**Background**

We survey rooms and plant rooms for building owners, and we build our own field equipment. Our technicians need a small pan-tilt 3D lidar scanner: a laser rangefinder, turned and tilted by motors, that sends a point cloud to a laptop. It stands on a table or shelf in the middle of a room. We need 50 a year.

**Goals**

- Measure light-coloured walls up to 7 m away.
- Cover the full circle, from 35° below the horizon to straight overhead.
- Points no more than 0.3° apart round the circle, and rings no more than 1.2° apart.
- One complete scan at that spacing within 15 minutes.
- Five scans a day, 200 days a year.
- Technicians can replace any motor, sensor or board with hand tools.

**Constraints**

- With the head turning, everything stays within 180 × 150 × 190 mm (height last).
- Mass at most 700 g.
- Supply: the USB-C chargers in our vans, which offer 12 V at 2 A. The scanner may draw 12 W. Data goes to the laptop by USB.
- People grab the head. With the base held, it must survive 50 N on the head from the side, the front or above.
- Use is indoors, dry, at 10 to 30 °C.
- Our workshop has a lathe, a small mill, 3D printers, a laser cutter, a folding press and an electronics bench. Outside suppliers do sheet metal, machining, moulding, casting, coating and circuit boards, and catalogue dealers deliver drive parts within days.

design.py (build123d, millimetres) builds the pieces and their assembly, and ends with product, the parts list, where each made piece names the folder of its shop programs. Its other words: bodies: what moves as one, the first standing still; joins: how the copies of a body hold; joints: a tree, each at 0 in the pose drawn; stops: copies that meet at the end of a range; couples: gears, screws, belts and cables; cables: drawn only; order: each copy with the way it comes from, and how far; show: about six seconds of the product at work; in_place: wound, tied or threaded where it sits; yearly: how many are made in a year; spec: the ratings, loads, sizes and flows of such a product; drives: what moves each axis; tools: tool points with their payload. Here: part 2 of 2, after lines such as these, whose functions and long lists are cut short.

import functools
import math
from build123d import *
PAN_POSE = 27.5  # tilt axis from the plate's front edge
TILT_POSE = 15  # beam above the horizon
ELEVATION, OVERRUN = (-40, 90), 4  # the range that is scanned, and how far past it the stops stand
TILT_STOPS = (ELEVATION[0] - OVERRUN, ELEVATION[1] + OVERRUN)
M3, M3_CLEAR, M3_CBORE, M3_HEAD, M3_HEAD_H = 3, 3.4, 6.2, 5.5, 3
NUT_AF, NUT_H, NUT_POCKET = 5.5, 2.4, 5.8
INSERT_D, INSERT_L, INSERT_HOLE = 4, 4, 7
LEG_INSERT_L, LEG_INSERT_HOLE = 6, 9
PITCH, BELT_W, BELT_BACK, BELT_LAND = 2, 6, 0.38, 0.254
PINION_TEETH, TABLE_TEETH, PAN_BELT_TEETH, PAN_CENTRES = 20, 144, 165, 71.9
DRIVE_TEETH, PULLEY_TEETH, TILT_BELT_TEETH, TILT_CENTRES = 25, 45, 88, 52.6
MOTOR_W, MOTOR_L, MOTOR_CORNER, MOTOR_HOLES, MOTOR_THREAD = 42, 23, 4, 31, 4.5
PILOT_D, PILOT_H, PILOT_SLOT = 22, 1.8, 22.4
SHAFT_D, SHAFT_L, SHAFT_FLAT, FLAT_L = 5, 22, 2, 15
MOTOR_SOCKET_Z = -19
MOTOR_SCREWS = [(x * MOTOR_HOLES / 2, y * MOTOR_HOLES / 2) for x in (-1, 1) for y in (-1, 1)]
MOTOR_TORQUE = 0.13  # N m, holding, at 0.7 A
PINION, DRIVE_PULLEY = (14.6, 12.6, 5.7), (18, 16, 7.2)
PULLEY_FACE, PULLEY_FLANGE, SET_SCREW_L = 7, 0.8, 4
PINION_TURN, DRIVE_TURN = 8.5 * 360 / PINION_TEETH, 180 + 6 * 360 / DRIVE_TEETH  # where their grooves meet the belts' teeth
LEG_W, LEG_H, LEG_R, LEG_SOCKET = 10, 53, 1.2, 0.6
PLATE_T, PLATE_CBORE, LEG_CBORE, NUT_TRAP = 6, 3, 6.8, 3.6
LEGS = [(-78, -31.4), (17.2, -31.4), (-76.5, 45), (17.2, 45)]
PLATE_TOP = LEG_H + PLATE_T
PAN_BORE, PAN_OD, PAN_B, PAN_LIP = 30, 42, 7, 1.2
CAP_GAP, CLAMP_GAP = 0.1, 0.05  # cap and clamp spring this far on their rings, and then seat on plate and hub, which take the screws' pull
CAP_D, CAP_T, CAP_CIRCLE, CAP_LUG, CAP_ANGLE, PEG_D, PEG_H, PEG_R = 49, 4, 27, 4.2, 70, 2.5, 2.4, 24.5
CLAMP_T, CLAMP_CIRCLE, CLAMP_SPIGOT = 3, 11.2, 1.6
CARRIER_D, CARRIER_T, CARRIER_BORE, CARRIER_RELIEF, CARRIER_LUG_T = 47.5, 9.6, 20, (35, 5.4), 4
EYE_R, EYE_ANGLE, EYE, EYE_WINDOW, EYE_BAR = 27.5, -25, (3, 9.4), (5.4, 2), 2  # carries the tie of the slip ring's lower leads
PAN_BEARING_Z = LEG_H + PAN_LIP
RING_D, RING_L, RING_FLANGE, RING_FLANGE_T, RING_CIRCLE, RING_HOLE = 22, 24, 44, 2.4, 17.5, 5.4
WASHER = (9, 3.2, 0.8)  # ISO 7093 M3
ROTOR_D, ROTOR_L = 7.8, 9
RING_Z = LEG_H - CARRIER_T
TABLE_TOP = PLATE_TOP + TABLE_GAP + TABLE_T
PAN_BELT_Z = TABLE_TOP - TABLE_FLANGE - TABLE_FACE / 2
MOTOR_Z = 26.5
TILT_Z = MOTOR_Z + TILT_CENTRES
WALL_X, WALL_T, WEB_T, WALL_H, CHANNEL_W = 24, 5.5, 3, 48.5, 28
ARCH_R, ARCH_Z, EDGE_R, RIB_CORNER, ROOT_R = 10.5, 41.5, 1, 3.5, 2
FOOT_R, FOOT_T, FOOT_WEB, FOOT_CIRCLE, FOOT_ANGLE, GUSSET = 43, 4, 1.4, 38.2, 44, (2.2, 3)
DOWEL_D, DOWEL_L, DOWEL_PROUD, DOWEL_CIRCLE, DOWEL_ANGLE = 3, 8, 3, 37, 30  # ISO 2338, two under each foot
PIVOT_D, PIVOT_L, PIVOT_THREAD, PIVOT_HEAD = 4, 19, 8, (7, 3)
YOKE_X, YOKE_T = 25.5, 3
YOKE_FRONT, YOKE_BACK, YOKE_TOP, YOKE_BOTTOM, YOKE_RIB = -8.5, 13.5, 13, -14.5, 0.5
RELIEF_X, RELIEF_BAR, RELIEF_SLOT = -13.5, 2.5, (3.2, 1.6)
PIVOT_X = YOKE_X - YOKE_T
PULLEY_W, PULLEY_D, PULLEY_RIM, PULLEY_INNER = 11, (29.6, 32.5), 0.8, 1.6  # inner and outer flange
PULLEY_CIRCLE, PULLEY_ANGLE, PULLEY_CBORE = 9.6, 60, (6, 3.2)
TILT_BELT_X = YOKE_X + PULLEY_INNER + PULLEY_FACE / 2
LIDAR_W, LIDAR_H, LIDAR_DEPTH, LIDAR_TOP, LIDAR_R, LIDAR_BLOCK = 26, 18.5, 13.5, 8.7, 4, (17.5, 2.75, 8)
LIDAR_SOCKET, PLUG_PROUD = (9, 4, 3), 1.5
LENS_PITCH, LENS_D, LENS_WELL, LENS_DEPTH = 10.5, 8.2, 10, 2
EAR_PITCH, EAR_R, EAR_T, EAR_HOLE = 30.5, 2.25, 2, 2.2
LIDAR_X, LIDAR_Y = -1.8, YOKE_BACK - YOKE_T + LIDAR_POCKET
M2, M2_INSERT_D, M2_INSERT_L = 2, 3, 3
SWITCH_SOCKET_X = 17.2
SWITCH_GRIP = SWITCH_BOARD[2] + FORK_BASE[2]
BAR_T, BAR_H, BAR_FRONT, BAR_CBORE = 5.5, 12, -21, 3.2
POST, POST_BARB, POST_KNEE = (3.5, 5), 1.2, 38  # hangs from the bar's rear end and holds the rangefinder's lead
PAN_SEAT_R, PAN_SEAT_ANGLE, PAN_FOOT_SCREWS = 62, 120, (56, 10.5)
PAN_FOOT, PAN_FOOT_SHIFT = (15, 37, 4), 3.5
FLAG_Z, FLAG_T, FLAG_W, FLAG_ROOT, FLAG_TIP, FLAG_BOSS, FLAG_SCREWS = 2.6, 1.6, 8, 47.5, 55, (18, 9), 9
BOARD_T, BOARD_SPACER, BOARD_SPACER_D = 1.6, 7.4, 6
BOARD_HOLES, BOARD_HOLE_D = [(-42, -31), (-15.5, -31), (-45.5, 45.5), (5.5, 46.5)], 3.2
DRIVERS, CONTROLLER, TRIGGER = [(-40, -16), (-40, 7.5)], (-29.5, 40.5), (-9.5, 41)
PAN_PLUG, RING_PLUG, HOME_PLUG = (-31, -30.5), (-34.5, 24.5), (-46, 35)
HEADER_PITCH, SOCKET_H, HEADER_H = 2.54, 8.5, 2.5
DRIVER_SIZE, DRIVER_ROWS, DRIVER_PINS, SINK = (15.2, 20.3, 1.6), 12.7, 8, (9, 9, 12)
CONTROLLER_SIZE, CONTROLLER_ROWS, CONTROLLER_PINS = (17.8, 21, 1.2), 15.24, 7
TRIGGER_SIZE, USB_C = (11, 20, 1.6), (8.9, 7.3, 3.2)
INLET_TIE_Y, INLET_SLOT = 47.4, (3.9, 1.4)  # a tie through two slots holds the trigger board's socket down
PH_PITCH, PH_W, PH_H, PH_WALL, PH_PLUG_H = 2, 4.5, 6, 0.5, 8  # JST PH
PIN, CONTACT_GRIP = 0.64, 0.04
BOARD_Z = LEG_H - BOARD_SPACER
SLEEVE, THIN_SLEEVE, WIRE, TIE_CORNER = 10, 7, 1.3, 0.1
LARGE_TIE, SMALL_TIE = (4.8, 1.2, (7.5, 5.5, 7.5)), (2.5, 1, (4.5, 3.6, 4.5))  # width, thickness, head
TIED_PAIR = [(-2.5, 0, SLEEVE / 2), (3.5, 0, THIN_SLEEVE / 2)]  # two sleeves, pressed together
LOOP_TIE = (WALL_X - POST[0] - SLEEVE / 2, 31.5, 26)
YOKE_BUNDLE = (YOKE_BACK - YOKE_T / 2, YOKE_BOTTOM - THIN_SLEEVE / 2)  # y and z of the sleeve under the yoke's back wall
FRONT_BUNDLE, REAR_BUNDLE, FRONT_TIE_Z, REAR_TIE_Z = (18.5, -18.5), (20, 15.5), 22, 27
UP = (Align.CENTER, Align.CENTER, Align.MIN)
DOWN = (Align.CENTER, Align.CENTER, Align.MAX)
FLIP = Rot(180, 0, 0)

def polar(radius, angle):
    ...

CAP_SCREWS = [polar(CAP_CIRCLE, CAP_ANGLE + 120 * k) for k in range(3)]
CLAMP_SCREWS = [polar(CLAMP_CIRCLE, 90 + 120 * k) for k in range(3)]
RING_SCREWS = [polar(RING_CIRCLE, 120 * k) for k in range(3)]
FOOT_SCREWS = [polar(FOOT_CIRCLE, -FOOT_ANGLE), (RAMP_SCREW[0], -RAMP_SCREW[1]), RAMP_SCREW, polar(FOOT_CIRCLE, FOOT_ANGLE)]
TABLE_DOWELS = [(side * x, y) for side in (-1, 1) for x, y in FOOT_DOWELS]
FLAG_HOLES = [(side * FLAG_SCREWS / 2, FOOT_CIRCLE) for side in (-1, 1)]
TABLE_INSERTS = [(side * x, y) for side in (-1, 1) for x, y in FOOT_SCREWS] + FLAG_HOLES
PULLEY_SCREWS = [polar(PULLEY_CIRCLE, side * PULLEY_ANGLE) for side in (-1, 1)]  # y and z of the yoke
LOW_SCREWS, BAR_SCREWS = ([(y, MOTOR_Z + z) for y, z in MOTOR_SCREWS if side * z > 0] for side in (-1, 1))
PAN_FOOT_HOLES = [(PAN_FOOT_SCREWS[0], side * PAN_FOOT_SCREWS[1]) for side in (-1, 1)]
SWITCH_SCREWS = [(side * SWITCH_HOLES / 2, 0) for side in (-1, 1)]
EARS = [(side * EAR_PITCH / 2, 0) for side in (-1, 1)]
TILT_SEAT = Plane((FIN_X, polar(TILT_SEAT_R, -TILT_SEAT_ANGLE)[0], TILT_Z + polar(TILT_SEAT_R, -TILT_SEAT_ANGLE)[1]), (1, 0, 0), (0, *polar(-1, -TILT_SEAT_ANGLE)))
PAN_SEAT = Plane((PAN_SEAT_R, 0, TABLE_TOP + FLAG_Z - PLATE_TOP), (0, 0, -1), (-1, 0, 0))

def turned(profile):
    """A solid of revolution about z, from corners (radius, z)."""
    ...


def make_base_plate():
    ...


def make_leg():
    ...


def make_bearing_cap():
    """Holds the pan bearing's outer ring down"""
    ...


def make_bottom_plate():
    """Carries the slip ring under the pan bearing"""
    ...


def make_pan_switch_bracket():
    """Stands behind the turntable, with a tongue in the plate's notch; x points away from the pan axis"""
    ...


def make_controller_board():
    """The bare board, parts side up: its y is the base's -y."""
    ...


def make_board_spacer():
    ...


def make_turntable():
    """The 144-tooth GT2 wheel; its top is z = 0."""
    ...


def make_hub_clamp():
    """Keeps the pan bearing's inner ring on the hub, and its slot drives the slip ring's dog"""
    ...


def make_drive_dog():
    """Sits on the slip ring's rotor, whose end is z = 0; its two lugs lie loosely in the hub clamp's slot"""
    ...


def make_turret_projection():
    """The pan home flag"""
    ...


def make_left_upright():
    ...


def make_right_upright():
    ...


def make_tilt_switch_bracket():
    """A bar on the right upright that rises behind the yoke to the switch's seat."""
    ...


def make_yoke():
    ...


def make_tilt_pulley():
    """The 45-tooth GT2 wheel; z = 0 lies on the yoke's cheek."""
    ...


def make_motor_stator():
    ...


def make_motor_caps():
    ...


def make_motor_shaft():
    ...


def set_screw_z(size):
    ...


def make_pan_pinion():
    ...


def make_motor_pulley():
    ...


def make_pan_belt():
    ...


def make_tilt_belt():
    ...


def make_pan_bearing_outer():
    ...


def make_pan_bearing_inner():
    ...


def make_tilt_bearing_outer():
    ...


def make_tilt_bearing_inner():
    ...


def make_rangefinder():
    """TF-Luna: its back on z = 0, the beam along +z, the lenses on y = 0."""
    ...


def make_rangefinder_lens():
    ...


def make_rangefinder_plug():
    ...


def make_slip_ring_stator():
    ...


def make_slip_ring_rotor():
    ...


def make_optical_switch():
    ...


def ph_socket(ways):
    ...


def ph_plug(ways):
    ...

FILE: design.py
def pin_socket(pins):
    with BuildPart() as strip:
        Box(HEADER_PITCH, pins * HEADER_PITCH, SOCKET_H, align=UP)
        with Locations((0, 0, SOCKET_H)):
            with GridLocations(0, HEADER_PITCH, 1, pins):
                Box(PIN - CONTACT_GRIP, PIN - CONTACT_GRIP, 6.5, align=DOWN, mode=Mode.SUBTRACT)
    return strip.part


def module(size, rows, pins):
    """A plug-in module: z = 0 lies on its sockets."""
    with BuildPart() as card:
        with Locations((0, 0, HEADER_H)):
            Box(*size, align=UP)
        with GridLocations(rows, 0, 2, 1):
            Box(HEADER_PITCH - 0.1, pins * HEADER_PITCH - 0.1, HEADER_H, align=UP)
        with GridLocations(rows, HEADER_PITCH, 2, pins):
            Box(PIN, PIN, 6, align=DOWN)
    return card.part


def usb_c_socket():
    """Stands on z = 0, its mouth at y = 0 facing -y."""
    with BuildPart() as socket:
        with BuildSketch(Plane.XZ):
            with Locations((0, USB_C[2] / 2 - 0.1)):
                SlotOverall(USB_C[0], USB_C[2])
        extrude(amount=-USB_C[1])
        with BuildSketch(Plane.XZ):
            with Locations((0, USB_C[2] / 2 - 0.1)):
                SlotOverall(USB_C[0] - 0.6, USB_C[2] - 0.6)
                Rectangle(6.7, 0.7, mode=Mode.SUBTRACT)
        extrude(amount=1 - USB_C[1], mode=Mode.SUBTRACT)
    return socket.part


def make_stepper_driver():
    return module(DRIVER_SIZE, DRIVER_ROWS, DRIVER_PINS)


def make_heat_sink():
    with BuildPart() as sink:
        Box(*SINK, align=UP)
        with Locations((0, 0, 2)):
            with GridLocations(0, 2, 1, 4):
                Box(SINK[0], 1.1, SINK[2], align=UP, mode=Mode.SUBTRACT)
    return sink.part


def make_controller_module():
    top = HEADER_H + CONTROLLER_SIZE[2]
    with BuildPart() as controller:
        add(module(CONTROLLER_SIZE, CONTROLLER_ROWS, CONTROLLER_PINS))
        with Locations((0, 2, top)):  # radio can
            Box(12.5, 10.5, 2, align=UP)
        with Locations((0, -CONTROLLER_SIZE[1] / 2 - 1, top)):
            add(usb_c_socket())
    return controller.part


def make_trigger_board():
    with BuildPart() as trigger:
        Box(*TRIGGER_SIZE, align=UP)
        with Locations((0, 1, TRIGGER_SIZE[2])):
            Box(4, 5, 1.5, align=UP)
        with Locations((0, -TRIGGER_SIZE[1] / 2 - 1, TRIGGER_SIZE[2])):
            add(usb_c_socket())
    return trigger.part


def band(circles, grow):
    """The outline of a strap drawn tight round circles (x, y, radius), taken anticlockwise."""
    pairs = list(zip(circles, circles[1:] + circles[:1]))
    out = [math.degrees(math.atan2(b[1] - a[1], b[0] - a[0]) - math.acos((a[2] - b[2]) / math.dist(a[:2], b[:2]))) for a, b in pairs]
    on = lambda circle, angle: Vector(circle[:2]) + Vector(polar(circle[2] + grow, angle))
    edges = []
    for k, (a, b) in enumerate(pairs):
        edges.append(Edge.make_three_point_arc(on(a, out[k - 1]), on(a, out[k - 1] + (out[k] - out[k - 1]) % 360 / 2), on(a, out[k])))
        edges.append(Edge.make_line(on(a, out[k]), on(b, out[k])))
    return Face(Wire(edges))


def tie(circles, head, turn, size=LARGE_TIE):
    width, thickness, block = size
    with BuildPart() as lock:
        Box(*block, align=(Align.CENTER, Align.MAX, Align.CENTER))
        fillet(lock.edges(), 0.75 * thickness)
        with Locations((0, -block[1], 0)):
            Box(2 * thickness, 2, width + 0.4, mode=Mode.SUBTRACT)
    with BuildPart() as strap:
        extrude(band(circles, thickness), amount=width / 2, both=True)
        with Locations(Pos(*head) * Rot(0, 0, turn)):
            add(lock.part)
        extrude(band(circles, 0), amount=block[2], both=True, mode=Mode.SUBTRACT)
    return strap.part


def post_tie(bundle, diameter, side, head, turn):
    """Round a bundle and the right upright's post beside its motor bore."""
    outer, inner, face = side * (MOTOR_W / 2 - EDGE_R), side * (PILOT_SLOT / 2 - 0.5), WALL_X + WALL_T - EDGE_R
    circles = [(*bundle, diameter / 2), (face, outer, EDGE_R), (face, inner, EDGE_R + 0.3), (WALL_X + 0.5, inner, EDGE_R + 0.3)]
    return tie(circles if side < 0 else circles[::-1], head, turn)


def make_front_tie():
    return post_tie(FRONT_BUNDLE, SLEEVE, -1, (WALL_X + 1, -MOTOR_W / 2 - 2), 18)


def make_rear_tie():
    return post_tie(REAR_BUNDLE, THIN_SLEEVE, 1, (WALL_X + WALL_T + 0.5, PILOT_SLOT / 2 + 1), 70)


def make_bundle_tie():
    """Round the slip ring's two lower leads and the bar of the bottom plate's eye; x points down."""
    top = TIED_PAIR[0][0] - SLEEVE / 2 - EYE_BAR + TIE_CORNER
    bar = [(top, side * (EYE[0] / 2), TIE_CORNER) for side in (1, -1)]
    upper, lower = TIED_PAIR
    return tie([*bar, upper, lower, upper], Vector(lower[:2]) + Vector(polar(THIN_SLEEVE / 2 + 0.1, -5)), 85)


def make_loop_tie():
    """Round the rangefinder's sleeve and the switch bracket's post."""
    post = [(SLEEVE / 2 + POST[0] - TIE_CORNER, side * POST[1] / 2, TIE_CORNER) for side in (-1, 1)]
    return tie([(0, 0, SLEEVE / 2), *post], (0, SLEEVE / 2 + 0.1), 180)


def make_inlet_tie():
    """Through the controller board's slots and over the trigger board's socket; y = 0 is the board's parts side"""
    half, radius = TRIGGER_SIZE[0] / 2, USB_C[2] / 2
    side = [(half, TIE_CORNER - BOARD_T, TIE_CORNER), (half, TRIGGER_SIZE[2], TIE_CORNER), (USB_C[0] / 2 - radius, TRIGGER_SIZE[2] + radius - 0.1, radius)]
    return tie(side + [(-x, y, r) for x, y, r in side[::-1]], (0, TRIGGER_SIZE[2] + USB_C[2]), 180, SMALL_TIE)


def make_yoke_tie():
    """Through the slot in the yoke's back wall and round the rangefinder's sleeve"""
    top = YOKE_BOTTOM + RELIEF_BAR - TIE_CORNER
    circles = [(*YOKE_BUNDLE, THIN_SLEEVE / 2), (YOKE_BACK, top, TIE_CORNER), (YOKE_BACK - YOKE_T, top, TIE_CORNER)]
    return tie(circles, (YOKE_BUNDLE[0] + THIN_SLEEVE / 2 + 0.1, YOKE_BUNDLE[1]), 90, SMALL_TIE)


# ---------------------------------------------------------------- bought fasteners

def cap_screw(d, length, head, head_h, key):
    with BuildPart() as screw:
        add(turned([(0, -length), (d * 0.38, -length), (d / 2, d * 0.12 - length), (d / 2, 0), (head / 2, 0), (head / 2, head_h * 0.9), (head * 0.45, head_h), (0, head_h)]))
        with BuildSketch(Plane.XY.offset(head_h)):
            RegularPolygon(key / 2, 6, major_radius=False)
        extrude(amount=-head_h * 0.55, mode=Mode.SUBTRACT)
    return screw.part


def m3_screw(length):
    return cap_screw(M3, length, M3_HEAD, M3_HEAD_H, 2.5)


def make_pivot_screw():
    with BuildPart() as screw:
        add(cap_screw(M3, PIVOT_L + PIVOT_THREAD, *PIVOT_HEAD, 2.5))
        Cylinder(PIVOT_D / 2 - 0.01, PIVOT_L, align=DOWN)
    return screw.part


def make_set_screw():
    with BuildPart() as screw:
        add(turned([(0, -SET_SCREW_L), (1.15, -SET_SCREW_L), (M3 / 2, 0.35 - SET_SCREW_L), (M3 / 2, 0), (0, 0)]))
        with BuildSketch():
            RegularPolygon(0.75, 6, major_radius=False)
        extrude(amount=-1.5, mode=Mode.SUBTRACT)
    return screw.part


def make_nut():
    flat, corner = NUT_AF / 2 - 0.05, NUT_AF / math.sqrt(3) + 0.05
    with BuildPart() as nut:
        with BuildSketch():
            RegularPolygon(NUT_AF / 2, 6, major_radius=False)
        extrude(amount=NUT_H)
        add(turned([(M3 / 2, 0), (flat, 0), (corner, 0.3), (corner, NUT_H - 0.3), (flat, NUT_H), (M3 / 2, NUT_H)]), mode=Mode.INTERSECT)
    return nut.part


def make_washer():
    with BuildPart() as washer:
        Cylinder(WASHER[0] / 2, WASHER[2], align=UP)
        Hole(WASHER[1] / 2)
    return washer.part


def make_dowel():
    return turned([(0, 0), (DOWEL_D / 2 - 0.3, 0), (DOWEL_D / 2, 0.3), (DOWEL_D / 2, DOWEL_L - 0.3), (DOWEL_D / 2 - 0.3, DOWEL_L), (0, DOWEL_L)])


def heat_set_insert(bore, d, length):
    return turned([(bore / 2, 0), (d / 2, 0), (d / 2, -length), (bore / 2, -length)])


# ---------------------------------------------------------------- where things stand

PLATE = Pos(0, 0, LEG_H)
TURRET = Pos(0, 0, TABLE_TOP) * Rot(0, 0, PAN_POSE)
LEFT = TURRET * Rot(0, 0, 180)
YOKE = TURRET * Pos(0, 0, TILT_Z) * Rot(-TILT_POSE, 0, 0)
LIDAR = YOKE * Pos(LIDAR_X, LIDAR_Y, 0) * Rot(90, 0, 0)
PULLEY = YOKE * Plane((-YOKE_X, 0, 0), (0, 1, 0), (-1, 0, 0)).location
PAN_MOTOR = Pos(-PAN_CENTRES, 0, LEG_H)
TILT_MOTOR = TURRET * Plane((-WALL_X, 0, MOTOR_Z), (0, 0, 1), (-1, 0, 0)).location
PAN_ROTOR, TILT_ROTOR = PAN_MOTOR * Rot(0, 0, PINION_TURN), TILT_MOTOR * Rot(0, 0, DRIVE_TURN)
PAN_PINION, MOTOR_PULLEY = PAN_ROTOR * Pos(0, 0, PAN_BELT_Z - LEG_H), TILT_ROTOR * Pos(0, 0, TILT_BELT_X - WALL_X)
PAN_BRACKET = Pos(0, 0, PLATE_TOP) * Rot(0, 0, PAN_SEAT_ANGLE)
SWITCHES = [PAN_BRACKET * PAN_SEAT.location, TURRET * TILT_SEAT.location]
PIVOTS = [TURRET * Plane((side * PIVOT_X, 0, TILT_Z), (0, 1, 0), (side, 0, 0)).location for side in (-1, 1)]  # z outward
TILT_BEARINGS = [*PIVOTS, PULLEY * Pos(0, 0, PULLEY_W) * FLIP]
ROTOR = Pos(0, 0, RING_Z) * Rot(0, 0, PAN_POSE)
CLAMP = TURRET * Pos(0, 0, PAN_BEARING_Z - TABLE_TOP)
BOARD = Pos(0, 0, BOARD_Z) * FLIP


def on_board(x, y, height=0):
    return BOARD * Pos(x, -y, BOARD_T + height)


MOTOR_SOCKETS = [motor * Pos(0, MOTOR_W / 2, MOTOR_SOCKET_Z) * Rot(-90, 0, 0) for motor in (PAN_MOTOR, TILT_MOTOR)]
SWITCH_SOCKETS = [switch * Pos(SWITCH_SOCKET_X, 0, 0) * FLIP * Rot(0, 0, 90) for switch in SWITCHES]
PAN_SOCKET, RING_SOCKET, HOME_SOCKET = on_board(*PAN_PLUG), on_board(*RING_PLUG), on_board(*HOME_PLUG) * Rot(0, 0, 90)
LIDAR_PLUG = LIDAR * Pos(0, LIDAR_TOP - LIDAR_H - LIDAR_BLOCK[1] + LIDAR_SOCKET[1], LIDAR_BLOCK[2] / 2)
LOOP_TIED = TURRET * Pos(*LOOP_TIE)
BASE_TIED = Rot(0, 0, EYE_ANGLE) * Plane((EYE_R, 0, RING_Z - EYE_WINDOW[1] - EYE_BAR - SLEEVE / 2 + TIED_PAIR[0][0]), (0, 0, -1), (0, 1, 0)).location


def spots(frame, points, z=0, flip=False):
    return [frame * Pos(x, y, z) * (FLIP if flip else Pos()) for x, y in points]


def set_screws(pulley, size):
    return [pulley * Plane((x * (reach + SET_SCREW_L), y * (reach + SET_SCREW_L), set_screw_z(size)), z_dir=(x, y, 0)).location for x, y, reach in ((1, 0, SHAFT_FLAT), (0, -1, SHAFT_D / 2))]


if __name__ == "__main__":
    leg, board_spacer, set_screw, washer, dowel = make_leg(), make_board_spacer(), make_set_screw(), make_washer(), make_dowel()
    insert, leg_insert, ear_insert = heat_set_insert(M3, INSERT_D, INSERT_L), heat_set_insert(M3, INSERT_D, LEG_INSERT_L), heat_set_insert(M2, M2_INSERT_D, M2_INSERT_L)
    caps, stator, shaft, switch = make_motor_caps(), make_motor_stator(), make_motor_shaft(), make_optical_switch()
    outer, inner, pivot, lens = make_tilt_bearing_outer(), make_tilt_bearing_inner(), make_pivot_screw(), make_rangefinder_lens()
    driver, sink, strip_8, strip_7 = make_stepper_driver(), make_heat_sink(), pin_socket(DRIVER_PINS), pin_socket(CONTROLLER_PINS)
    socket_3, plug_3, socket_6, plug_6 = ph_socket(3), ph_plug(3), ph_socket(6), ph_plug(6)
    m3x6, m3x8, m3x10, m3x12, m3x14 = (m3_screw(length) for length in (6, 8, 10, 12, 14))
    m2x5, nut = cap_screw(M2, 5, 3.8, 2, 1.5), make_nut()
    bar = TURRET * Plane((WALL_X, 0, 0), (0, -1, 0), (-1, 0, 0)).location
    assembly = Compound(children=[
        PLATE * make_base_plate(),  # Base plate-1
        *[at * leg for at in spots(Pos(), LEGS)],  # Leg
        *[at * leg_insert for at in spots(PLATE, LEGS, LEG_SOCKET)],  # Leg insert
        *[at * m3x10 for at in spots(PLATE, LEGS, PLATE_T - PLATE_CBORE)],  # Leg screw
        *[at * caps for at in (PAN_MOTOR, TILT_MOTOR)],  # Stepper motor
        *[at * stator for at in (PAN_MOTOR, TILT_MOTOR)],  # Motor stator
        *[at * shaft for at in (PAN_ROTOR, TILT_ROTOR)],  # Motor shaft
        *[at * socket_6 for at in MOTOR_SOCKETS],  # Motor socket
        *[at * plug_6 for at in MOTOR_SOCKETS],  # Motor plug
        *[at * m3x6 for at in spots(PAN_MOTOR, MOTOR_SCREWS, PLATE_T - PLATE_CBORE) + spots(TILT_MOTOR, MOTOR_SCREWS, WEB_T)],  # Motor screw
        PAN_PINION * make_pan_pinion(),  # Pan pinion-1
        MOTOR_PULLEY * make_motor_pulley(),  # Motor pulley-1
        *[at * set_screw for at in set_screws(PAN_PINION, PINION) + set_screws(MOTOR_PULLEY, DRIVE_PULLEY)],  # Set screw
        Pos(0, 0, PAN_BELT_Z) * Rot(0, 0, 180) * make_pan_belt(),  # Pan belt-1
        Pos(0, 0, PAN_BEARING_Z) * make_pan_bearing_outer(),  # Pan bearing outer ring-1
        Pos(0, 0, PAN_BEARING_Z) * make_pan_bearing_inner(),  # Pan bearing inner ring-1
        Pos(0, 0, PLATE_TOP + CAP_GAP) * make_bearing_cap(),  # Bearing cap-1
        *[at * insert for at in spots(PLATE, CAP_SCREWS, PLATE_T + CAP_GAP + CAP_T)],  # Cap insert
        PLATE * make_bottom_plate(),  # Bottom plate-1
        *[at * m3x14 for at in spots(PLATE, CAP_SCREWS, -CARRIER_LUG_T, True)],  # Cap screw
        Pos(0, 0, RING_Z) * make_slip_ring_stator(),  # Slip ring stator-1
        ROTOR * make_slip_ring_rotor(),  # Slip ring rotor-1
        ROTOR * Pos(0, 0, ROTOR_L) * make_drive_dog(),  # Drive dog-1
        *[at * insert for at in spots(PLATE, RING_SCREWS, -CARRIER_T, True)],  # Slip ring insert
        *[at * washer for at in spots(PLATE, RING_SCREWS, -CARRIER_T - RING_FLANGE_T, True)],  # Slip ring washer
        *[at * m3x8 for at in spots(PLATE, RING_SCREWS, -CARRIER_T - RING_FLANGE_T - WASHER[2], True)],  # Slip ring screw
        PAN_BRACKET * make_pan_switch_bracket(),  # Pan switch bracket-1
        *[at * insert for at in spots(PAN_BRACKET, PAN_FOOT_HOLES)],  # Plate insert
        *[at * m3x8 for at in spots(PAN_BRACKET, PAN_FOOT_HOLES, PAN_FOOT[2]) + spots(bar, BAR_SCREWS, BAR_T - BAR_CBORE)],  # Bracket screw
        *[at * switch for at in SWITCHES],  # Optical home switch
        *[at * insert for seat in SWITCHES for at in spots(seat, SWITCH_SCREWS)],  # Switch insert
        *[at * m3x8 for seat in SWITCHES for at in spots(seat, SWITCH_SCREWS, SWITCH_GRIP)],  # Switch screw
        *[at * socket_3 for at in SWITCH_SOCKETS],  # Switch socket
        *[at * plug_3 for at in (*SWITCH_SOCKETS, HOME_SOCKET)],  # Switch plug
        BOARD * make_controller_board(),  # Controller board-1
        *[at * board_spacer for at in spots(PLATE, BOARD_HOLES, -BOARD_SPACER)],  # Board spacer
        *[at * m3x14 for at in spots(PLATE, BOARD_HOLES, -BOARD_SPACER - BOARD_T, True)],  # Board screw
        *[at * Rot(0, 0, 30) * nut for at in spots(PLATE, BOARD_HOLES, PLATE_T - NUT_TRAP)],  # Board nut
        *[on_board(x + side * DRIVER_ROWS / 2, y) * strip_8 for x, y in DRIVERS for side in (-1, 1)],  # Driver socket
        *[on_board(*at, SOCKET_H) * driver for at in DRIVERS],  # Stepper driver
        *[on_board(*at, SOCKET_H + HEADER_H + DRIVER_SIZE[2]) * sink for at in DRIVERS],  # Driver heat sink
        *[on_board(CONTROLLER[0] + side * CONTROLLER_ROWS / 2, CONTROLLER[1]) * strip_7 for side in (-1, 1)],  # Controller socket
        on_board(*CONTROLLER, SOCKET_H) * make_controller_module(),  # Controller module-1
        on_board(*TRIGGER) * make_trigger_board(),  # USB-C trigger board-1
        PAN_SOCKET * ph_socket(4),  # Pan motor header-1
        PAN_SOCKET * ph_plug(4),  # Pan motor lead plug-1
        RING_SOCKET * ph_socket(12),  # Slip ring header-1
        RING_SOCKET * ph_plug(12),  # Slip ring plug-1
        HOME_SOCKET * socket_3,  # Pan switch header-1
        TURRET * make_turntable(),  # Turntable-1
        *[at * insert for at in spots(TURRET, TABLE_INSERTS) + spots(CLAMP, CLAMP_SCREWS, CLAMP_GAP, True)],  # Turntable insert
        *[at * dowel for at in spots(TURRET, TABLE_DOWELS, DOWEL_PROUD - DOWEL_L)],  # Foot dowel
        CLAMP * make_hub_clamp(),  # Hub clamp-1
        *[at * m3x8 for at in spots(CLAMP, CLAMP_SCREWS, -CLAMP_T, True)],  # Hub screw
        TURRET * make_turret_projection(),  # Turret projection-1
        *[at * m3x8 for at in spots(TURRET, FLAG_HOLES, FLAG_Z + FLAG_T / 2)],  # Flag screw
        LEFT * make_left_upright(),  # Left upright-1
        TURRET * make_right_upright(),  # Right upright-1
        *[at * m3x6 for side in (LEFT, TURRET) for at in spots(side, FOOT_SCREWS, FOOT_WEB)],  # Foot screw
        TURRET * make_tilt_switch_bracket(),  # Tilt switch bracket-1
        *[at * insert for at in spots(bar, BAR_SCREWS)],  # Upright insert
        TURRET * Plane((-TILT_BELT_X, 0, TILT_Z), (0, 0, -1), (-1, 0, 0)).location * make_tilt_belt(),  # Tilt belt-1
        *[at * FLIP * pivot for at in PIVOTS],  # Pivot screw
        *[at * Pos(0, 0, PIVOT_L) * nut for at in PIVOTS],  # Pivot nut
        *[at * inner for at in TILT_BEARINGS],  # Tilt bearing inner ring
        *[at * outer for at in TILT_BEARINGS],  # Tilt bearing outer ring
        YOKE * make_yoke(),  # Yoke-1
        PULLEY * make_tilt_pulley(),  # Tilt pulley-1
        *[at * m3x12 for at in spots(PULLEY, PULLEY_SCREWS, PULLEY_W - PULLEY_CBORE[1])],  # Pulley screw
        *[at * insert for at in spots(PULLEY, PULLEY_SCREWS)],  # Yoke insert
        LIDAR * make_rangefinder(),  # Lidar rangefinder-1
        *[LIDAR * Pos(side * LENS_PITCH / 2, 0, LIDAR_DEPTH - LENS_DEPTH - 1) * lens for side in (-1, 1)],  # Lidar lens
        LIDAR_PLUG * make_rangefinder_plug(),  # Rangefinder plug-1
        *[at * m2x5 for at in spots(LIDAR, EARS, EAR_T)],  # Ear screw
        *[at * ear_insert for at in spots(LIDAR, EARS)],  # Ear insert
        TURRET * Pos(0, 0, FRONT_TIE_Z) * make_front_tie(),  # Front cable tie-1
        TURRET * Pos(0, 0, REAR_TIE_Z) * make_rear_tie(),  # Rear cable tie-1
        LOOP_TIED * make_loop_tie(),  # Loop tie-1
        BASE_TIED * make_bundle_tie(),  # Bundle tie-1
        YOKE * Plane.YZ.offset(RELIEF_X).location * make_yoke_tie(),  # Yoke tie-1
        on_board(TRIGGER[0], INLET_TIE_Y) * Rot(90, 0, 0) * make_inlet_tie(),  # Inlet tie-1
    ])


def each(name, first, last=None):
    """The copies first to last of a piece; with one number, that many."""
    return [f"{name}-{k}" for k in (range(first, last + 1) if last else range(1, first + 1))]


def spot(frame, x=0, y=0, z=0):
    return [round(v, 2) for v in (frame * Pos(x, y, z)).position]


def way(frame, x=0, y=0, z=1):
    return [round(v, 4) for v in (frame * Pos(x, y, z)).position - frame.position]


def put(copies, frame=Pos(), direction=(0, 0, 1), travel=30):
    return {"put": [copies] if isinstance(copies, str) else copies, "from": way(frame, *direction), "travel": travel}


def group(name, *steps):
    return {"group": name, "steps": [{"put": [step]} if isinstance(step, str) else step for step in steps]}


def printed(folder):
    return {"folder": folder, "material": "PLA", "finish": "black plastic"}


def bought(name, material, finish, grams, **more):
    return {"bought": name, "material": material, "finish": finish, "grams": grams, **more}


def thread(male, start, end, d=M3, pitch=0.5):
    return {"male": male, "d": d, "pitch": pitch, "from": list(start), "to": list(end)}


def pulley_threads(size):
    return [thread(False, (x * SHAFT_D / 2, y * SHAFT_D / 2, set_screw_z(size)), (x * size[1] / 2, y * size[1] / 2, set_screw_z(size))) for x, y in ((1, 0), (0, -1))]


def along(body, frame, *points):
    return [(body, Vector(spot(frame, *p))) for p in points]


def lead(points, d, finish="black rubber", part=slice(None)):
    """A cable through points (body, place); with part, a sleeve over that stretch of it."""
    places = [p for _, p in points]
    ways = [((p - places[max(k - 1, 0)]) * (1 / ((p - places[max(k - 1, 0)]).length or 1)) + (places[min(k + 1, len(places) - 1)] - p) * (1 / ((places[min(k + 1, len(places) - 1)] - p).length or 1))).normalized()
            for k, p in enumerate(places)]
    return {"d": d, "finish": finish, "through": [[body, [round(v, 2) for v in p], [round(v, 3) for v in w]] for (body, p), w in zip(points, ways)][part]}


def plug_end(body, socket, x=0):
    return along(body, socket, (x, 0, PH_PLUG_H + 3), (x, 0, PH_PLUG_H))


def through_tie(body, frame, x=0):
    return along(body, frame, *[(x, 0, side * LARGE_TIE[0]) for side in (-1, 1)])


ROTOR_TOP = RING_Z + ROTOR_L - TABLE_TOP
PAN_MOTOR_RUN = plug_end("base", MOTOR_SOCKETS[0])[::-1] + along("base", Pos(), (-65, 34, 26), (-59, 24, 19), (-58, 4, 19), (-54.5, -15, 20), (-49.5, -26, 20), (-43, -33, 21))
RING_END = RING_Z - RING_L
RING_SIGNAL_RUN = (along("base", Pos(), (-2, 2, RING_END), (-4, 2, 13.5), (-12, 1, 13), (-18, -7, 20), (-15, -17, 29), (-6, -24, 32), (3, -25, 31), (14, -21, 32.5))
                   + through_tie("base", BASE_TIED, TIED_PAIR[0][0]) + along("base", Pos(), (28.5, 1, 34), (26, 11, 32), (19, 19, 29), (7, 21, 25), (-6, 23, 22), (-20, 24, 20), (-29, 24.5, 24)) + plug_end("base", RING_SOCKET, 4))
RING_MOTOR_RUN = (along("base", Pos(), (1, -2, RING_END), (0, -3, 13.5), (-6, -8, 9.5), (-14, -13, 10.5), (-16, -20, 15.5), (-10, -23, 18.5), (-2, -22, 20), (7, -22, 22.5), (16, -20, 26))
                  + through_tie("base", BASE_TIED, TIED_PAIR[1][0]) + along("base", Pos(), (27.5, 1, 26), (22, 10, 22), (4, 18, 15), (-20, 24, 11), (-36, 24.5, 15), (-42, 24.5, 25)) + plug_end("base", RING_SOCKET, -8))
PAN_HOME_RUN = plug_end("base", SWITCH_SOCKETS[0])[::-1] + along("base", PAN_BRACKET, (79, 1, -11), (78, 5, -22), (71, 11, -31), (61, 19, -33)) + plug_end("base", HOME_SOCKET)
TILT_MOTOR_RUN = (along("turret", TURRET, (0.3, -1.7, ROTOR_TOP), (1.5, -2, -2), (5, -1, 8), (10, -2, 15), (16, -10, 14), (18.5, -17, 15.5), (*FRONT_BUNDLE, FRONT_TIE_Z), (16.5, -17, 29.5), (13, -8, 31.5), (11, 4, 26), (6, 14, 20), (3.5, 27, 20), (-1, 36, 24))
                  + plug_end("turret", MOTOR_SOCKETS[1]))
LIDAR_RUN = (along("turret", TURRET, (-1.4, 1, ROTOR_TOP), (1, 3, -2), (6, 12, 5.5), (12.5, 25, 9)) + through_tie("turret", LOOP_TIED)
             + along("turret", TURRET, (14.5, 37, 42), (12.5, 44, 52), (9, 47, 62), (2, 45.5, 69.5), (-9, 37, 70.5))
             + along("yoke", YOKE, (-18, 24, -14), (-19, 16.5, -17.5), (RELIEF_X - 2, *YOKE_BUNDLE), (RELIEF_X + 2, *YOKE_BUNDLE), (-6.5, 11, -19))
             + along("yoke", LIDAR_PLUG, (-1, -9, 0), (0, -LIDAR_SOCKET[1] - PLUG_PROUD, 0)))
TILT_HOME_RUN = (along("turret", TURRET, (1.5, 1, ROTOR_TOP), (3.6, 0.8, -2), (9, 5, 5), (17, 12, 11), (*REAR_BUNDLE, REAR_TIE_Z - 4), (20, 16, 29.5), (21.5, 22.5, 32), (28, 26, 35), (29.5, 35, 44), (29, 46, 54))
                 + plug_end("turret", SWITCH_SOCKETS[1]))

STEPPER = "NEMA 17 stepper motor 17HS4023, 42 x 23, D shaft 5, 0.13 N m, 0.7 A"

PAN_BEARING, TILT_BEARING = "ball bearing 6806-2RS, 30 x 42 x 7", "flanged ball bearing F684ZZ, 4 x 9 x 4"
SLIP_RING, TF_LUNA = "capsule slip ring SRC022, 22 mm, 12 ways, 2 A", "TF-Luna lidar rangefinder, 5 V 0.35 W, 8 m, 250 Hz"
SWITCH, DRIVER = "slotted optical end switch module, 3.3 V 0.05 W", "TMC2209 stepper driver module with heat sink, 12 V 1.4 A"
TIE = "cable tie 4.8 x 200, nylon, 220 N"
PAN_RATIO, TILT_RATIO = TABLE_TEETH / PINION_TEETH, PULLEY_TEETH / DRIVE_TEETH
DOWNWARD, X, Y = (0, 0, -1), (1, 0, 0), (0, 1, 0)

product = {
    "name": "Pan-tilt 3D lidar scanner",
    "yearly": 50,
    "pieces": {
        **{name: printed(name.lower().replace(" ", "_")) for name in (
            "Base plate", "Leg", "Bearing cap", "Bottom plate", "Pan switch bracket", "Board spacer", "Turntable", "Hub clamp", "Drive dog", "Turret projection",
            "Left upright", "Right upright", "Tilt switch bracket", "Yoke", "Tilt pulley")},
        "Controller board": {"folder": "controller_board", "material": "FR4", "finish": "black plastic"},
        "Stepper motor": bought(STEPPER, "die-cast aluminium", "black paint", 42, threads=[thread(False, (x, y, 0), (x, y, -MOTOR_THREAD)) for x, y in MOTOR_SCREWS]),
        "Motor stator": bought(STEPPER, "laminated steel", "#222326 paint", 84),
        "Motor shaft": bought(STEPPER, "stainless steel 303", "ground steel", 4),
        "Motor socket": bought(STEPPER, "PA66", "white plastic", 0.3),
        "Pan pinion": bought("slim-hub GT2 pinion, 20 teeth, bore 5, black anodised", "aluminium 6061", "#3a3c42 paint", 3.6, threads=pulley_threads(PINION)),
        "Motor pulley": bought("GT2 pulley, 25 teeth, bore 5, black anodised", "aluminium 6061", "#3a3c42 paint", 7, threads=pulley_threads(DRIVE_PULLEY)),
        "Pan belt": bought(f"timing belt GT2, 6 wide, endless, {PAN_BELT_TEETH * PITCH} long", "rubber", "black rubber", 2.5, flexible=True),
        "Tilt belt": bought(f"timing belt GT2, 6 wide, endless, {TILT_BELT_TEETH * PITCH} long", "rubber", "black rubber", 1.3, flexible=True),
        "Pan bearing outer ring": bought(PAN_BEARING, "bearing steel", "ground steel", 15),
        "Pan bearing inner ring": bought(PAN_BEARING, "bearing steel", "ground steel", 10),
        "Tilt bearing outer ring": bought(TILT_BEARING, "bearing steel", "ground steel", 0.8),
        "Tilt bearing inner ring": bought(TILT_BEARING, "bearing steel", "ground steel", 0.4),
        "Slip ring stator": bought(SLIP_RING, "ABS", "black plastic", 14),
        "Slip ring rotor": bought(SLIP_RING, "ABS", "black plastic", 4),
        "Lidar rangefinder": bought(TF_LUNA, "PC-ABS", "#26262a plastic", 4.6),
        "Lidar lens": bought(TF_LUNA, "PC", "#0c0c10 plastic", 0.1),
        "Optical home switch": bought(SWITCH, "PC", "black plastic", 2.5),
        "Switch socket": bought(SWITCH, "PA66", "white plastic", 0.2),
        "Stepper driver": bought(DRIVER, "FR4", "black plastic", 2),
        "Driver heat sink": bought(DRIVER, "aluminium 6063", "#24348c paint", 1.3),
        "Controller module": bought("XIAO ESP32-S3 controller module, 5 V 0.5 W", "FR4", "#1c2430 plastic", 3),
        "USB-C trigger board": bought("USB-C PD trigger board, 12 V 3 A", "FR4", "#1c2430 plastic", 1.5),
        "Driver socket": bought("pin header, female 1x8, 2.54 mm pitch, 8.5 mm high", "PBT", "black plastic", 0.6),
        "Controller socket": bought("pin header, female 1x7, 2.54 mm pitch, 8.5 mm high", "PBT", "black plastic", 0.5),
        **{name: bought(f"JST PH {kind}, {ways} ways, 2 A", "PA66", "white plastic", 0.06 * ways) for name, kind, ways in (
            ("Pan motor header", "header", 4), ("Slip ring header", "header", 12), ("Pan switch header", "header", 3),
            ("Pan motor lead plug", "plug", 4), ("Slip ring plug", "plug", 12), ("Switch plug", "plug", 3), ("Motor plug", "plug", 6))},
        "Rangefinder plug": bought("plug 1.25 mm, 6 ways, 1 A", "PA66", "black plastic", 0.1),
        **{name: bought(TIE, "PA66", "white plastic", 0.6, flexible=True) for name in ("Front cable tie", "Rear cable tie", "Loop tie", "Bundle tie")},
        **{name: bought("cable tie 2.5 x 100, nylon, 80 N", "PA66", "black plastic", 0.15, flexible=True) for name in ("Yoke tie", "Inlet tie")},
        "Pivot screw": bought("shoulder screw 4 x 19, M3, stainless", "stainless steel 304", "stainless steel", 3.2, threads=[thread(True, (0, 0, -PIVOT_L), (0, 0, -PIVOT_L - PIVOT_THREAD))]),
        **{name: {"bought": f"ISO4762 {size}", "finish": "blackened steel"} for size, names in (
            ("M2x5", ["Ear screw"]), ("M3x6", ["Motor screw", "Foot screw"]),
            ("M3x8", ["Bracket screw", "Switch screw", "Hub screw", "Flag screw", "Slip ring screw"]), ("M3x10", ["Leg screw"]), ("M3x12", ["Pulley screw"]), ("M3x14", ["Cap screw", "Board screw"])) for name in names},
        "Set screw": {"bought": "ISO4026 M3x4", "finish": "blackened steel"},  # with thread lock; one of each pair bears on the shaft's flat
        **{name: {"bought": "ISO4032 M3", "finish": "stainless steel"} for name in ("Board nut", "Pivot nut")},
        "Slip ring washer": bought("large or penny washer ISO7093 M3, 9 x 0.8, zinc steel", "mild steel", "zinc steel", 0.35),
        "Foot dowel": {"bought": f"ISO2338 {DOWEL_D}x{DOWEL_L}"},
        "Ear insert": {"bought": "INSERT M2x3"},
        "Leg insert": {"bought": "INSERT M3x6"},
        **{f"{name} insert": {"bought": "INSERT M3x4"} for name in ("Cap", "Slip ring", "Plate", "Switch", "Turntable", "Upright", "Yoke")},
    },
    "bodies": {
        "base": ["Base plate-1"],
        "turret": ["Turntable-1", *each("Turntable insert", 13), "Pan bearing inner ring-1", "Hub clamp-1", *each("Hub screw", 3), "Slip ring rotor-1", "Drive dog-1",
                   "Turret projection-1", *each("Flag screw", 2), "Left upright-1", "Right upright-1", *each("Foot screw", 8), *each("Foot dowel", 4),
                   "Stepper motor-2", "Motor stator-2", "Motor socket-2", "Motor plug-2", *each("Motor screw", 5, 8), "Tilt belt-1",
                   "Tilt switch bracket-1", *each("Bracket screw", 3, 4), *each("Upright insert", 2), "Optical home switch-2", "Switch socket-2", "Switch plug-2",
                   *each("Switch insert", 3, 4), *each("Switch screw", 3, 4), *each("Pivot screw", 2), *each("Pivot nut", 2), *each("Tilt bearing inner ring", 3),
                   "Front cable tie-1", "Rear cable tie-1", "Loop tie-1"],
        "yoke": ["Yoke-1", *each("Tilt bearing outer ring", 3), "Tilt pulley-1", *each("Pulley screw", 2), *each("Yoke insert", 2),
                 "Lidar rangefinder-1", *each("Lidar lens", 2), "Rangefinder plug-1", *each("Ear screw", 2), *each("Ear insert", 2), "Yoke tie-1"],
        "pan rotor": ["Motor shaft-1", "Pan pinion-1", *each("Set screw", 2)],
        "tilt rotor": ["Motor shaft-2", "Motor pulley-1", *each("Set screw", 3, 4)],
    },
    "joins": [
        *[[f"Leg insert-{k}", f"Leg-{k}", "press"] for k in range(1, 5)],
        *[[insert, host, "press"] for inserts, host in (
            (each("Cap insert", 3), "Bearing cap-1"), (each("Slip ring insert", 3), "Bottom plate-1"), (each("Plate insert", 2), "Base plate-1"), (each("Turntable insert", 13), "Turntable-1"),
            (each("Switch insert", 2), "Pan switch bracket-1"), (each("Switch insert", 3, 4), "Tilt switch bracket-1"), (each("Upright insert", 2), "Right upright-1"),
            (each("Yoke insert", 2) + each("Ear insert", 2), "Yoke-1")) for insert in inserts],
        *[[part, "Turntable-1", "press"] for part in ("Pan bearing inner ring-1", *each("Foot dowel", 4))],
        *[[f"Tilt bearing outer ring-{k}", seat, "press"] for k, seat in ((1, "Yoke-1"), (2, "Yoke-1"), (3, "Tilt pulley-1"))],
        ["Drive dog-1", "Slip ring rotor-1", "glue"],
        *[[part, "Controller board-1", "solder"] for part in (
            *each("Driver socket", 4), *each("Controller socket", 2), "USB-C trigger board-1", "Pan motor header-1", "Slip ring header-1", "Pan switch header-1")],
        *[[f"Stepper driver-{(k + 1) // 2}", f"Driver socket-{k}", "press"] for k in range(1, 5)],
        *[["Controller module-1", socket, "press"] for socket in each("Controller socket", 2)],
        *[[f"{kind} plug-{k}", f"{kind} socket-{k}", "press"] for kind in ("Motor", "Switch") for k in (1, 2)],
        ["Switch plug-3", "Pan switch header-1", "press"], ["Pan motor lead plug-1", "Pan motor header-1", "press"],
        ["Slip ring plug-1", "Slip ring header-1", "press"], ["Rangefinder plug-1", "Lidar rangefinder-1", "press"],
        ["Front cable tie-1", "Right upright-1", "tie"], ["Rear cable tie-1", "Right upright-1", "tie"], ["Yoke tie-1", "Yoke-1", "tie"],
        ["Loop tie-1", "Tilt switch bracket-1", "tie"], ["Bundle tie-1", "Bottom plate-1", "tie"], ["Inlet tie-1", "Controller board-1", "tie"],
    ],
    "joints": [
        {"name": "pan", "type": "hinge", "on": "base", "moves": "turret", "at": [0, 0, PAN_BEARING_Z + PAN_B / 2], "axis": [0, 0, 1]},
        {"name": "tilt", "type": "hinge", "on": "turret", "moves": "yoke", "at": spot(YOKE), "axis": way(TURRET, -1, 0, 0), "range": [angle - TILT_POSE for angle in TILT_STOPS]},
        {"name": "pan rotor", "type": "hinge", "on": "base", "moves": "pan rotor", "at": spot(PAN_MOTOR), "axis": [0, 0, 1]},
        {"name": "tilt rotor", "type": "hinge", "on": "turret", "moves": "tilt rotor", "at": spot(TILT_MOTOR), "axis": way(TILT_MOTOR)},
    ],
    "stops": [{"joint": "tilt", "at": angle - TILT_POSE, "between": ["Yoke-1", "Right upright-1"]} for angle in TILT_STOPS],
    "couples": [
        {"follows": "pan rotor", "drive": "pan", "ratio": PAN_RATIO, "between": ["Pan pinion-1", "Turntable-1"], "belt": "Pan belt-1"},
        {"follows": "tilt rotor", "drive": "tilt", "ratio": TILT_RATIO, "between": ["Motor pulley-1", "Tilt pulley-1"], "belt": "Tilt belt-1"},
    ],
    # The drivers run the motors at 0.45 A, which gives the rated torque and keeps their cases under 45 C on the PLA; the peak takes 0.7 A.
    # Pan homes by turning on to its flag. Tilt homes on its flag's one edge, at the horizon: a clear switch means go down, a dark one go up.
    "drives": [
        {"joint": joint, "by": [f"Stepper motor-{k}", f"Motor shaft-{k}"], "rated": round(MOTOR_TORQUE * ratio / 2, 2), "peak": round(MOTOR_TORQUE * ratio, 2), "speed": 180, "brake": False}
        for k, joint, ratio in ((1, "pan", PAN_RATIO), (2, "tilt", TILT_RATIO))],
    "tools": [{"on": "Lidar rangefinder-1", "at": spot(LIDAR, 0, 0, LIDAR_DEPTH), "payload_kg": 0.005}],  # the rangefinder itself is the only payload
    # Rails
    #   12 V, 2 A: USB-C trigger board, through a fuse and a diode, to both drivers and the converter.
    #   5 V, 1 A: the step-down converter, to the controller module and the rangefinder (150 mA at peak).
    #   3.3 V, 0.25 A: a linear regulator on the controller's supply (that 5 V, or the computer's USB), to the drivers' logic and both home switches.
    # Loads and inputs
    #   Pan motor, 0.7 A a phase at most: driver A1, header J2, the sleeved orange lead.
    #   Tilt motor, 0.7 A a phase at most: driver A2, header J3 ways 1 to 4, slip ring, the lead tied to the upright's front post.
    #   Rangefinder: 5 V, ground and serial port, J3 ways 5 to 8, slip ring, the slack loop behind the yoke, tied to the bracket's post and to the yoke.
    #   Tilt home switch: J3 ways 9 to 11, slip ring, the lead tied to the rear post; way 12 is a second ground.
    #   Under the base, the tilt motor's four wires and the eight signal wires run in sleeves of their own, tied to the bottom plate's eye.
    #   Pan home switch: header J4, the lead from the notch in the plate's rear edge.
    #   Stop is a command that lets go of both drivers' enable line; there is no button, brake, encoder or fan.
    "cables": [
        *[lead(PAN_MOTOR_RUN + along("base", Pos(), (-36.5 + x / 2, -32.5 - x / 3, 26 - x / 3)) + plug_end("base", PAN_SOCKET, x), WIRE, "#e0451f plastic") for x in (-3, -1, 1, 3)],
        lead(PAN_MOTOR_RUN, SLEEVE, part=slice(2, None)),
        lead(RING_SIGNAL_RUN, 4), lead(RING_SIGNAL_RUN, SLEEVE, part=slice(2, -2)),
        lead(RING_MOTOR_RUN, 3), lead(RING_MOTOR_RUN, THIN_SLEEVE, part=slice(2, -2)),
        lead(PAN_HOME_RUN, 2.6),
        lead(TILT_MOTOR_RUN, 3), lead(TILT_MOTOR_RUN, THIN_SLEEVE, part=slice(2, 7)), lead(TILT_MOTOR_RUN, SLEEVE, part=slice(6, -3)),
        lead(LIDAR_RUN, 2.6), lead(LIDAR_RUN, SLEEVE, part=slice(2, 8)), lead(LIDAR_RUN, THIN_SLEEVE, part=slice(7, -2)),
        lead(TILT_HOME_RUN, 2.6), lead(TILT_HOME_RUN, THIN_SLEEVE, part=slice(2, 6)),
    ],
    "order": [
        {"put": ["Base plate-1"]},
        put(each("Plate insert", 2)),
        *[step for k in range(1, 5) for step in (group(f"leg {k}", f"Leg-{k}", put(f"Leg insert-{k}")), put(f"@leg {k}", direction=DOWNWARD))],
        put(each("Leg screw", 4)),
        put(each("Board nut", 4)),
        put(["Pan bearing outer ring-1", "Pan bearing inner ring-1"]),
        group("cap", "Bearing cap-1", put(each("Cap insert", 3))), put("@cap"),
        group("motor side", "Left upright-1",
              put(["Stepper motor-2", "Motor stator-2", "Motor shaft-2", "Motor socket-2"], TURRET, X), put(each("Motor screw", 5, 8), TILT_MOTOR)),
        group("bar", "Tilt switch bracket-1", put(each("Switch insert", 3, 4), SWITCHES[1])),
        group("switch side", "Right upright-1", put(each("Upright insert", 2), LEFT, X), put("@bar", LEFT, X), put(each("Bracket screw", 3, 4), LEFT, X)),
        group("turret", "Turntable-1", put(each("Turntable insert", 10)), put(each("Turntable insert", 11, 13), direction=DOWNWARD), put(each("Foot dowel", 4)),
              put("Turret projection-1"), put(each("Flag screw", 2)),
              put("@motor side"), put(each("Foot screw", 4), travel=100), put("@switch side"), put(each("Foot screw", 5, 8), travel=100),
              put(["Optical home switch-2", "Switch socket-2"], SWITCHES[1], travel=15), put(each("Switch screw", 3, 4), SWITCHES[1], travel=80),
              put("Motor pulley-1", TILT_MOTOR), put("Set screw-3", MOTOR_PULLEY, X), put("Set screw-4", MOTOR_PULLEY, (0, -1, 0), 5)),
        put("@turret"),  # the inner ring is backed from below while the hub is pressed in
        put("Hub clamp-1", direction=DOWNWARD), put(each("Hub screw", 3), direction=DOWNWARD),
        group("pan motor", {"put": ["Stepper motor-1", "Motor stator-1", "Motor shaft-1", "Motor socket-1"]},
              put("Pan pinion-1"), put("Set screw-1", PAN_PINION, X, 10), put("Set screw-2", PAN_PINION, (0, -1, 0), 10)),
        # The pinion rises through the plate 3.5 nearer the turntable, into a belt that is 5.7 slack; then the motor is drawn out and its pilot goes in.
        {"put": ["Pan belt-1"], "in_place": "threaded"},
        {"put": ["@pan motor"], "path": [[0, 0, -2], [3.5, 0, 0], [0, 0, -30]]},
        put(each("Motor screw", 4)),
        group("carrier", "Bottom plate-1", put(each("Slip ring insert", 3), direction=DOWNWARD)), put("@carrier", direction=DOWNWARD),
        put(each("Cap screw", 3), direction=DOWNWARD),
        # The slip ring gets its dog, plugs and test on the bench; its upper plugs pass clamp and hub one by one, and come out beside the tilt motor.
        group("slip ring", {"put": ["Slip ring stator-1", "Slip ring rotor-1"]}, put("Drive dog-1")), put("@slip ring", direction=DOWNWARD),
        *[step for k in (1, 2, 3) for step in (group(f"ring screw {k}", f"Slip ring screw-{k}", put(f"Slip ring washer-{k}")), put(f"@ring screw {k}", direction=DOWNWARD))],
        group("pan switch", "Pan switch bracket-1", put(each("Switch insert", 2), SWITCHES[0]),
              put(["Optical home switch-1", "Switch socket-1"], SWITCHES[0]), put(each("Switch screw", 2), SWITCHES[0])),
        put("@pan switch", PAN_BRACKET, X), put(each("Bracket screw", 2)),
        group("pulley", "Tilt pulley-1", put(["Tilt bearing outer ring-3", "Tilt bearing inner ring-3"], PULLEY)),
        group("yoke", "Yoke-1", put(each("Yoke insert", 2), PULLEY), put(each("Ear insert", 2), LIDAR),
              *[put([f"Tilt bearing outer ring-{k}", f"Tilt bearing inner ring-{k}"], PIVOTS[k - 1], DOWNWARD, 10) for k in (1, 2)],
              put("@pulley", PULLEY), put(each("Pulley screw", 2), PULLEY)),
        # The pulley is hooked into the belt with the yoke 8 low, where the belt is 15 slack; then the yoke rises between the bosses, and the other hand feeds the pivots.
        {"put": ["Tilt belt-1"], "in_place": "threaded"},
        {"put": ["@yoke"], "path": [way(TURRET, 0, -4, 0), [0, 0, -8], way(TURRET, 0, -60, 0)]},
        *[step for k in (1, 2) for step in ({"put": [f"Pivot screw-{k}"], "path": [way(PIVOTS[k - 1], 0, 0, -28), way(YOKE, 0, -30, 0)]}, put(f"Pivot nut-{k}", PIVOTS[k - 1]))],
        put(["Lidar rangefinder-1", *each("Lidar lens", 2)], LIDAR, travel=50), put(each("Ear screw", 2), LIDAR, travel=50),
        group("electronics", "Controller board-1",
              put([*each("Driver socket", 4), *each("Controller socket", 2), "USB-C trigger board-1", "Pan motor header-1", "Slip ring header-1", "Pan switch header-1"], BOARD),
              *[put([f"Stepper driver-{k}", f"Driver heat sink-{k}"], BOARD) for k in (1, 2)], put("Controller module-1", BOARD),
              {"put": ["Inlet tie-1"], "in_place": "tied"}),
        put(each("Board spacer", 4), BOARD), put("@electronics", BOARD, travel=45), put(each("Board screw", 4), BOARD),
        put(["Pan motor lead plug-1", "Slip ring plug-1", "Switch plug-3"], BOARD, travel=10),
        *[put(f"{kind} plug-{k}", sockets[k - 1], travel=8) for kind, sockets in (("Motor", MOTOR_SOCKETS), ("Switch", SWITCH_SOCKETS)) for k in (1, 2)],
        put("Rangefinder plug-1", LIDAR, (0, -1, 0), 6),
        {"put": ["Front cable tie-1", "Rear cable tie-1", "Loop tie-1", "Bundle tie-1", "Yoke tie-1"], "in_place": "tied"},
    ],
    "show": [
        {"move": {"tilt": -TILT_POSE}, "seconds": 0.6},
        {"move": {"pan": 360}, "seconds": 2.2, "steady": True},
        {"move": {"pan": 720, "tilt": ELEVATION[1] - TILT_POSE}, "seconds": 2.2, "steady": True},
        {"move": {"tilt": ELEVATION[0] - TILT_POSE}, "seconds": 1.4},
        {"move": {"tilt": 0}, "seconds": 0.6},
    ],
    "spec": {"grams": 550, "volts": 12, "watts": 12,
             "mates": [["Base plate-1", "NEMA 17"], ["Left upright-1", "NEMA 17"]],
             "loads": [{"on": "Yoke-1", "newtons": 50, "way": way(TURRET, *push), "at": spot(YOKE, 0, YOKE_BACK, YOKE_TOP)} for push in (X, Y, DOWNWARD)]},  # a hand on the head
}
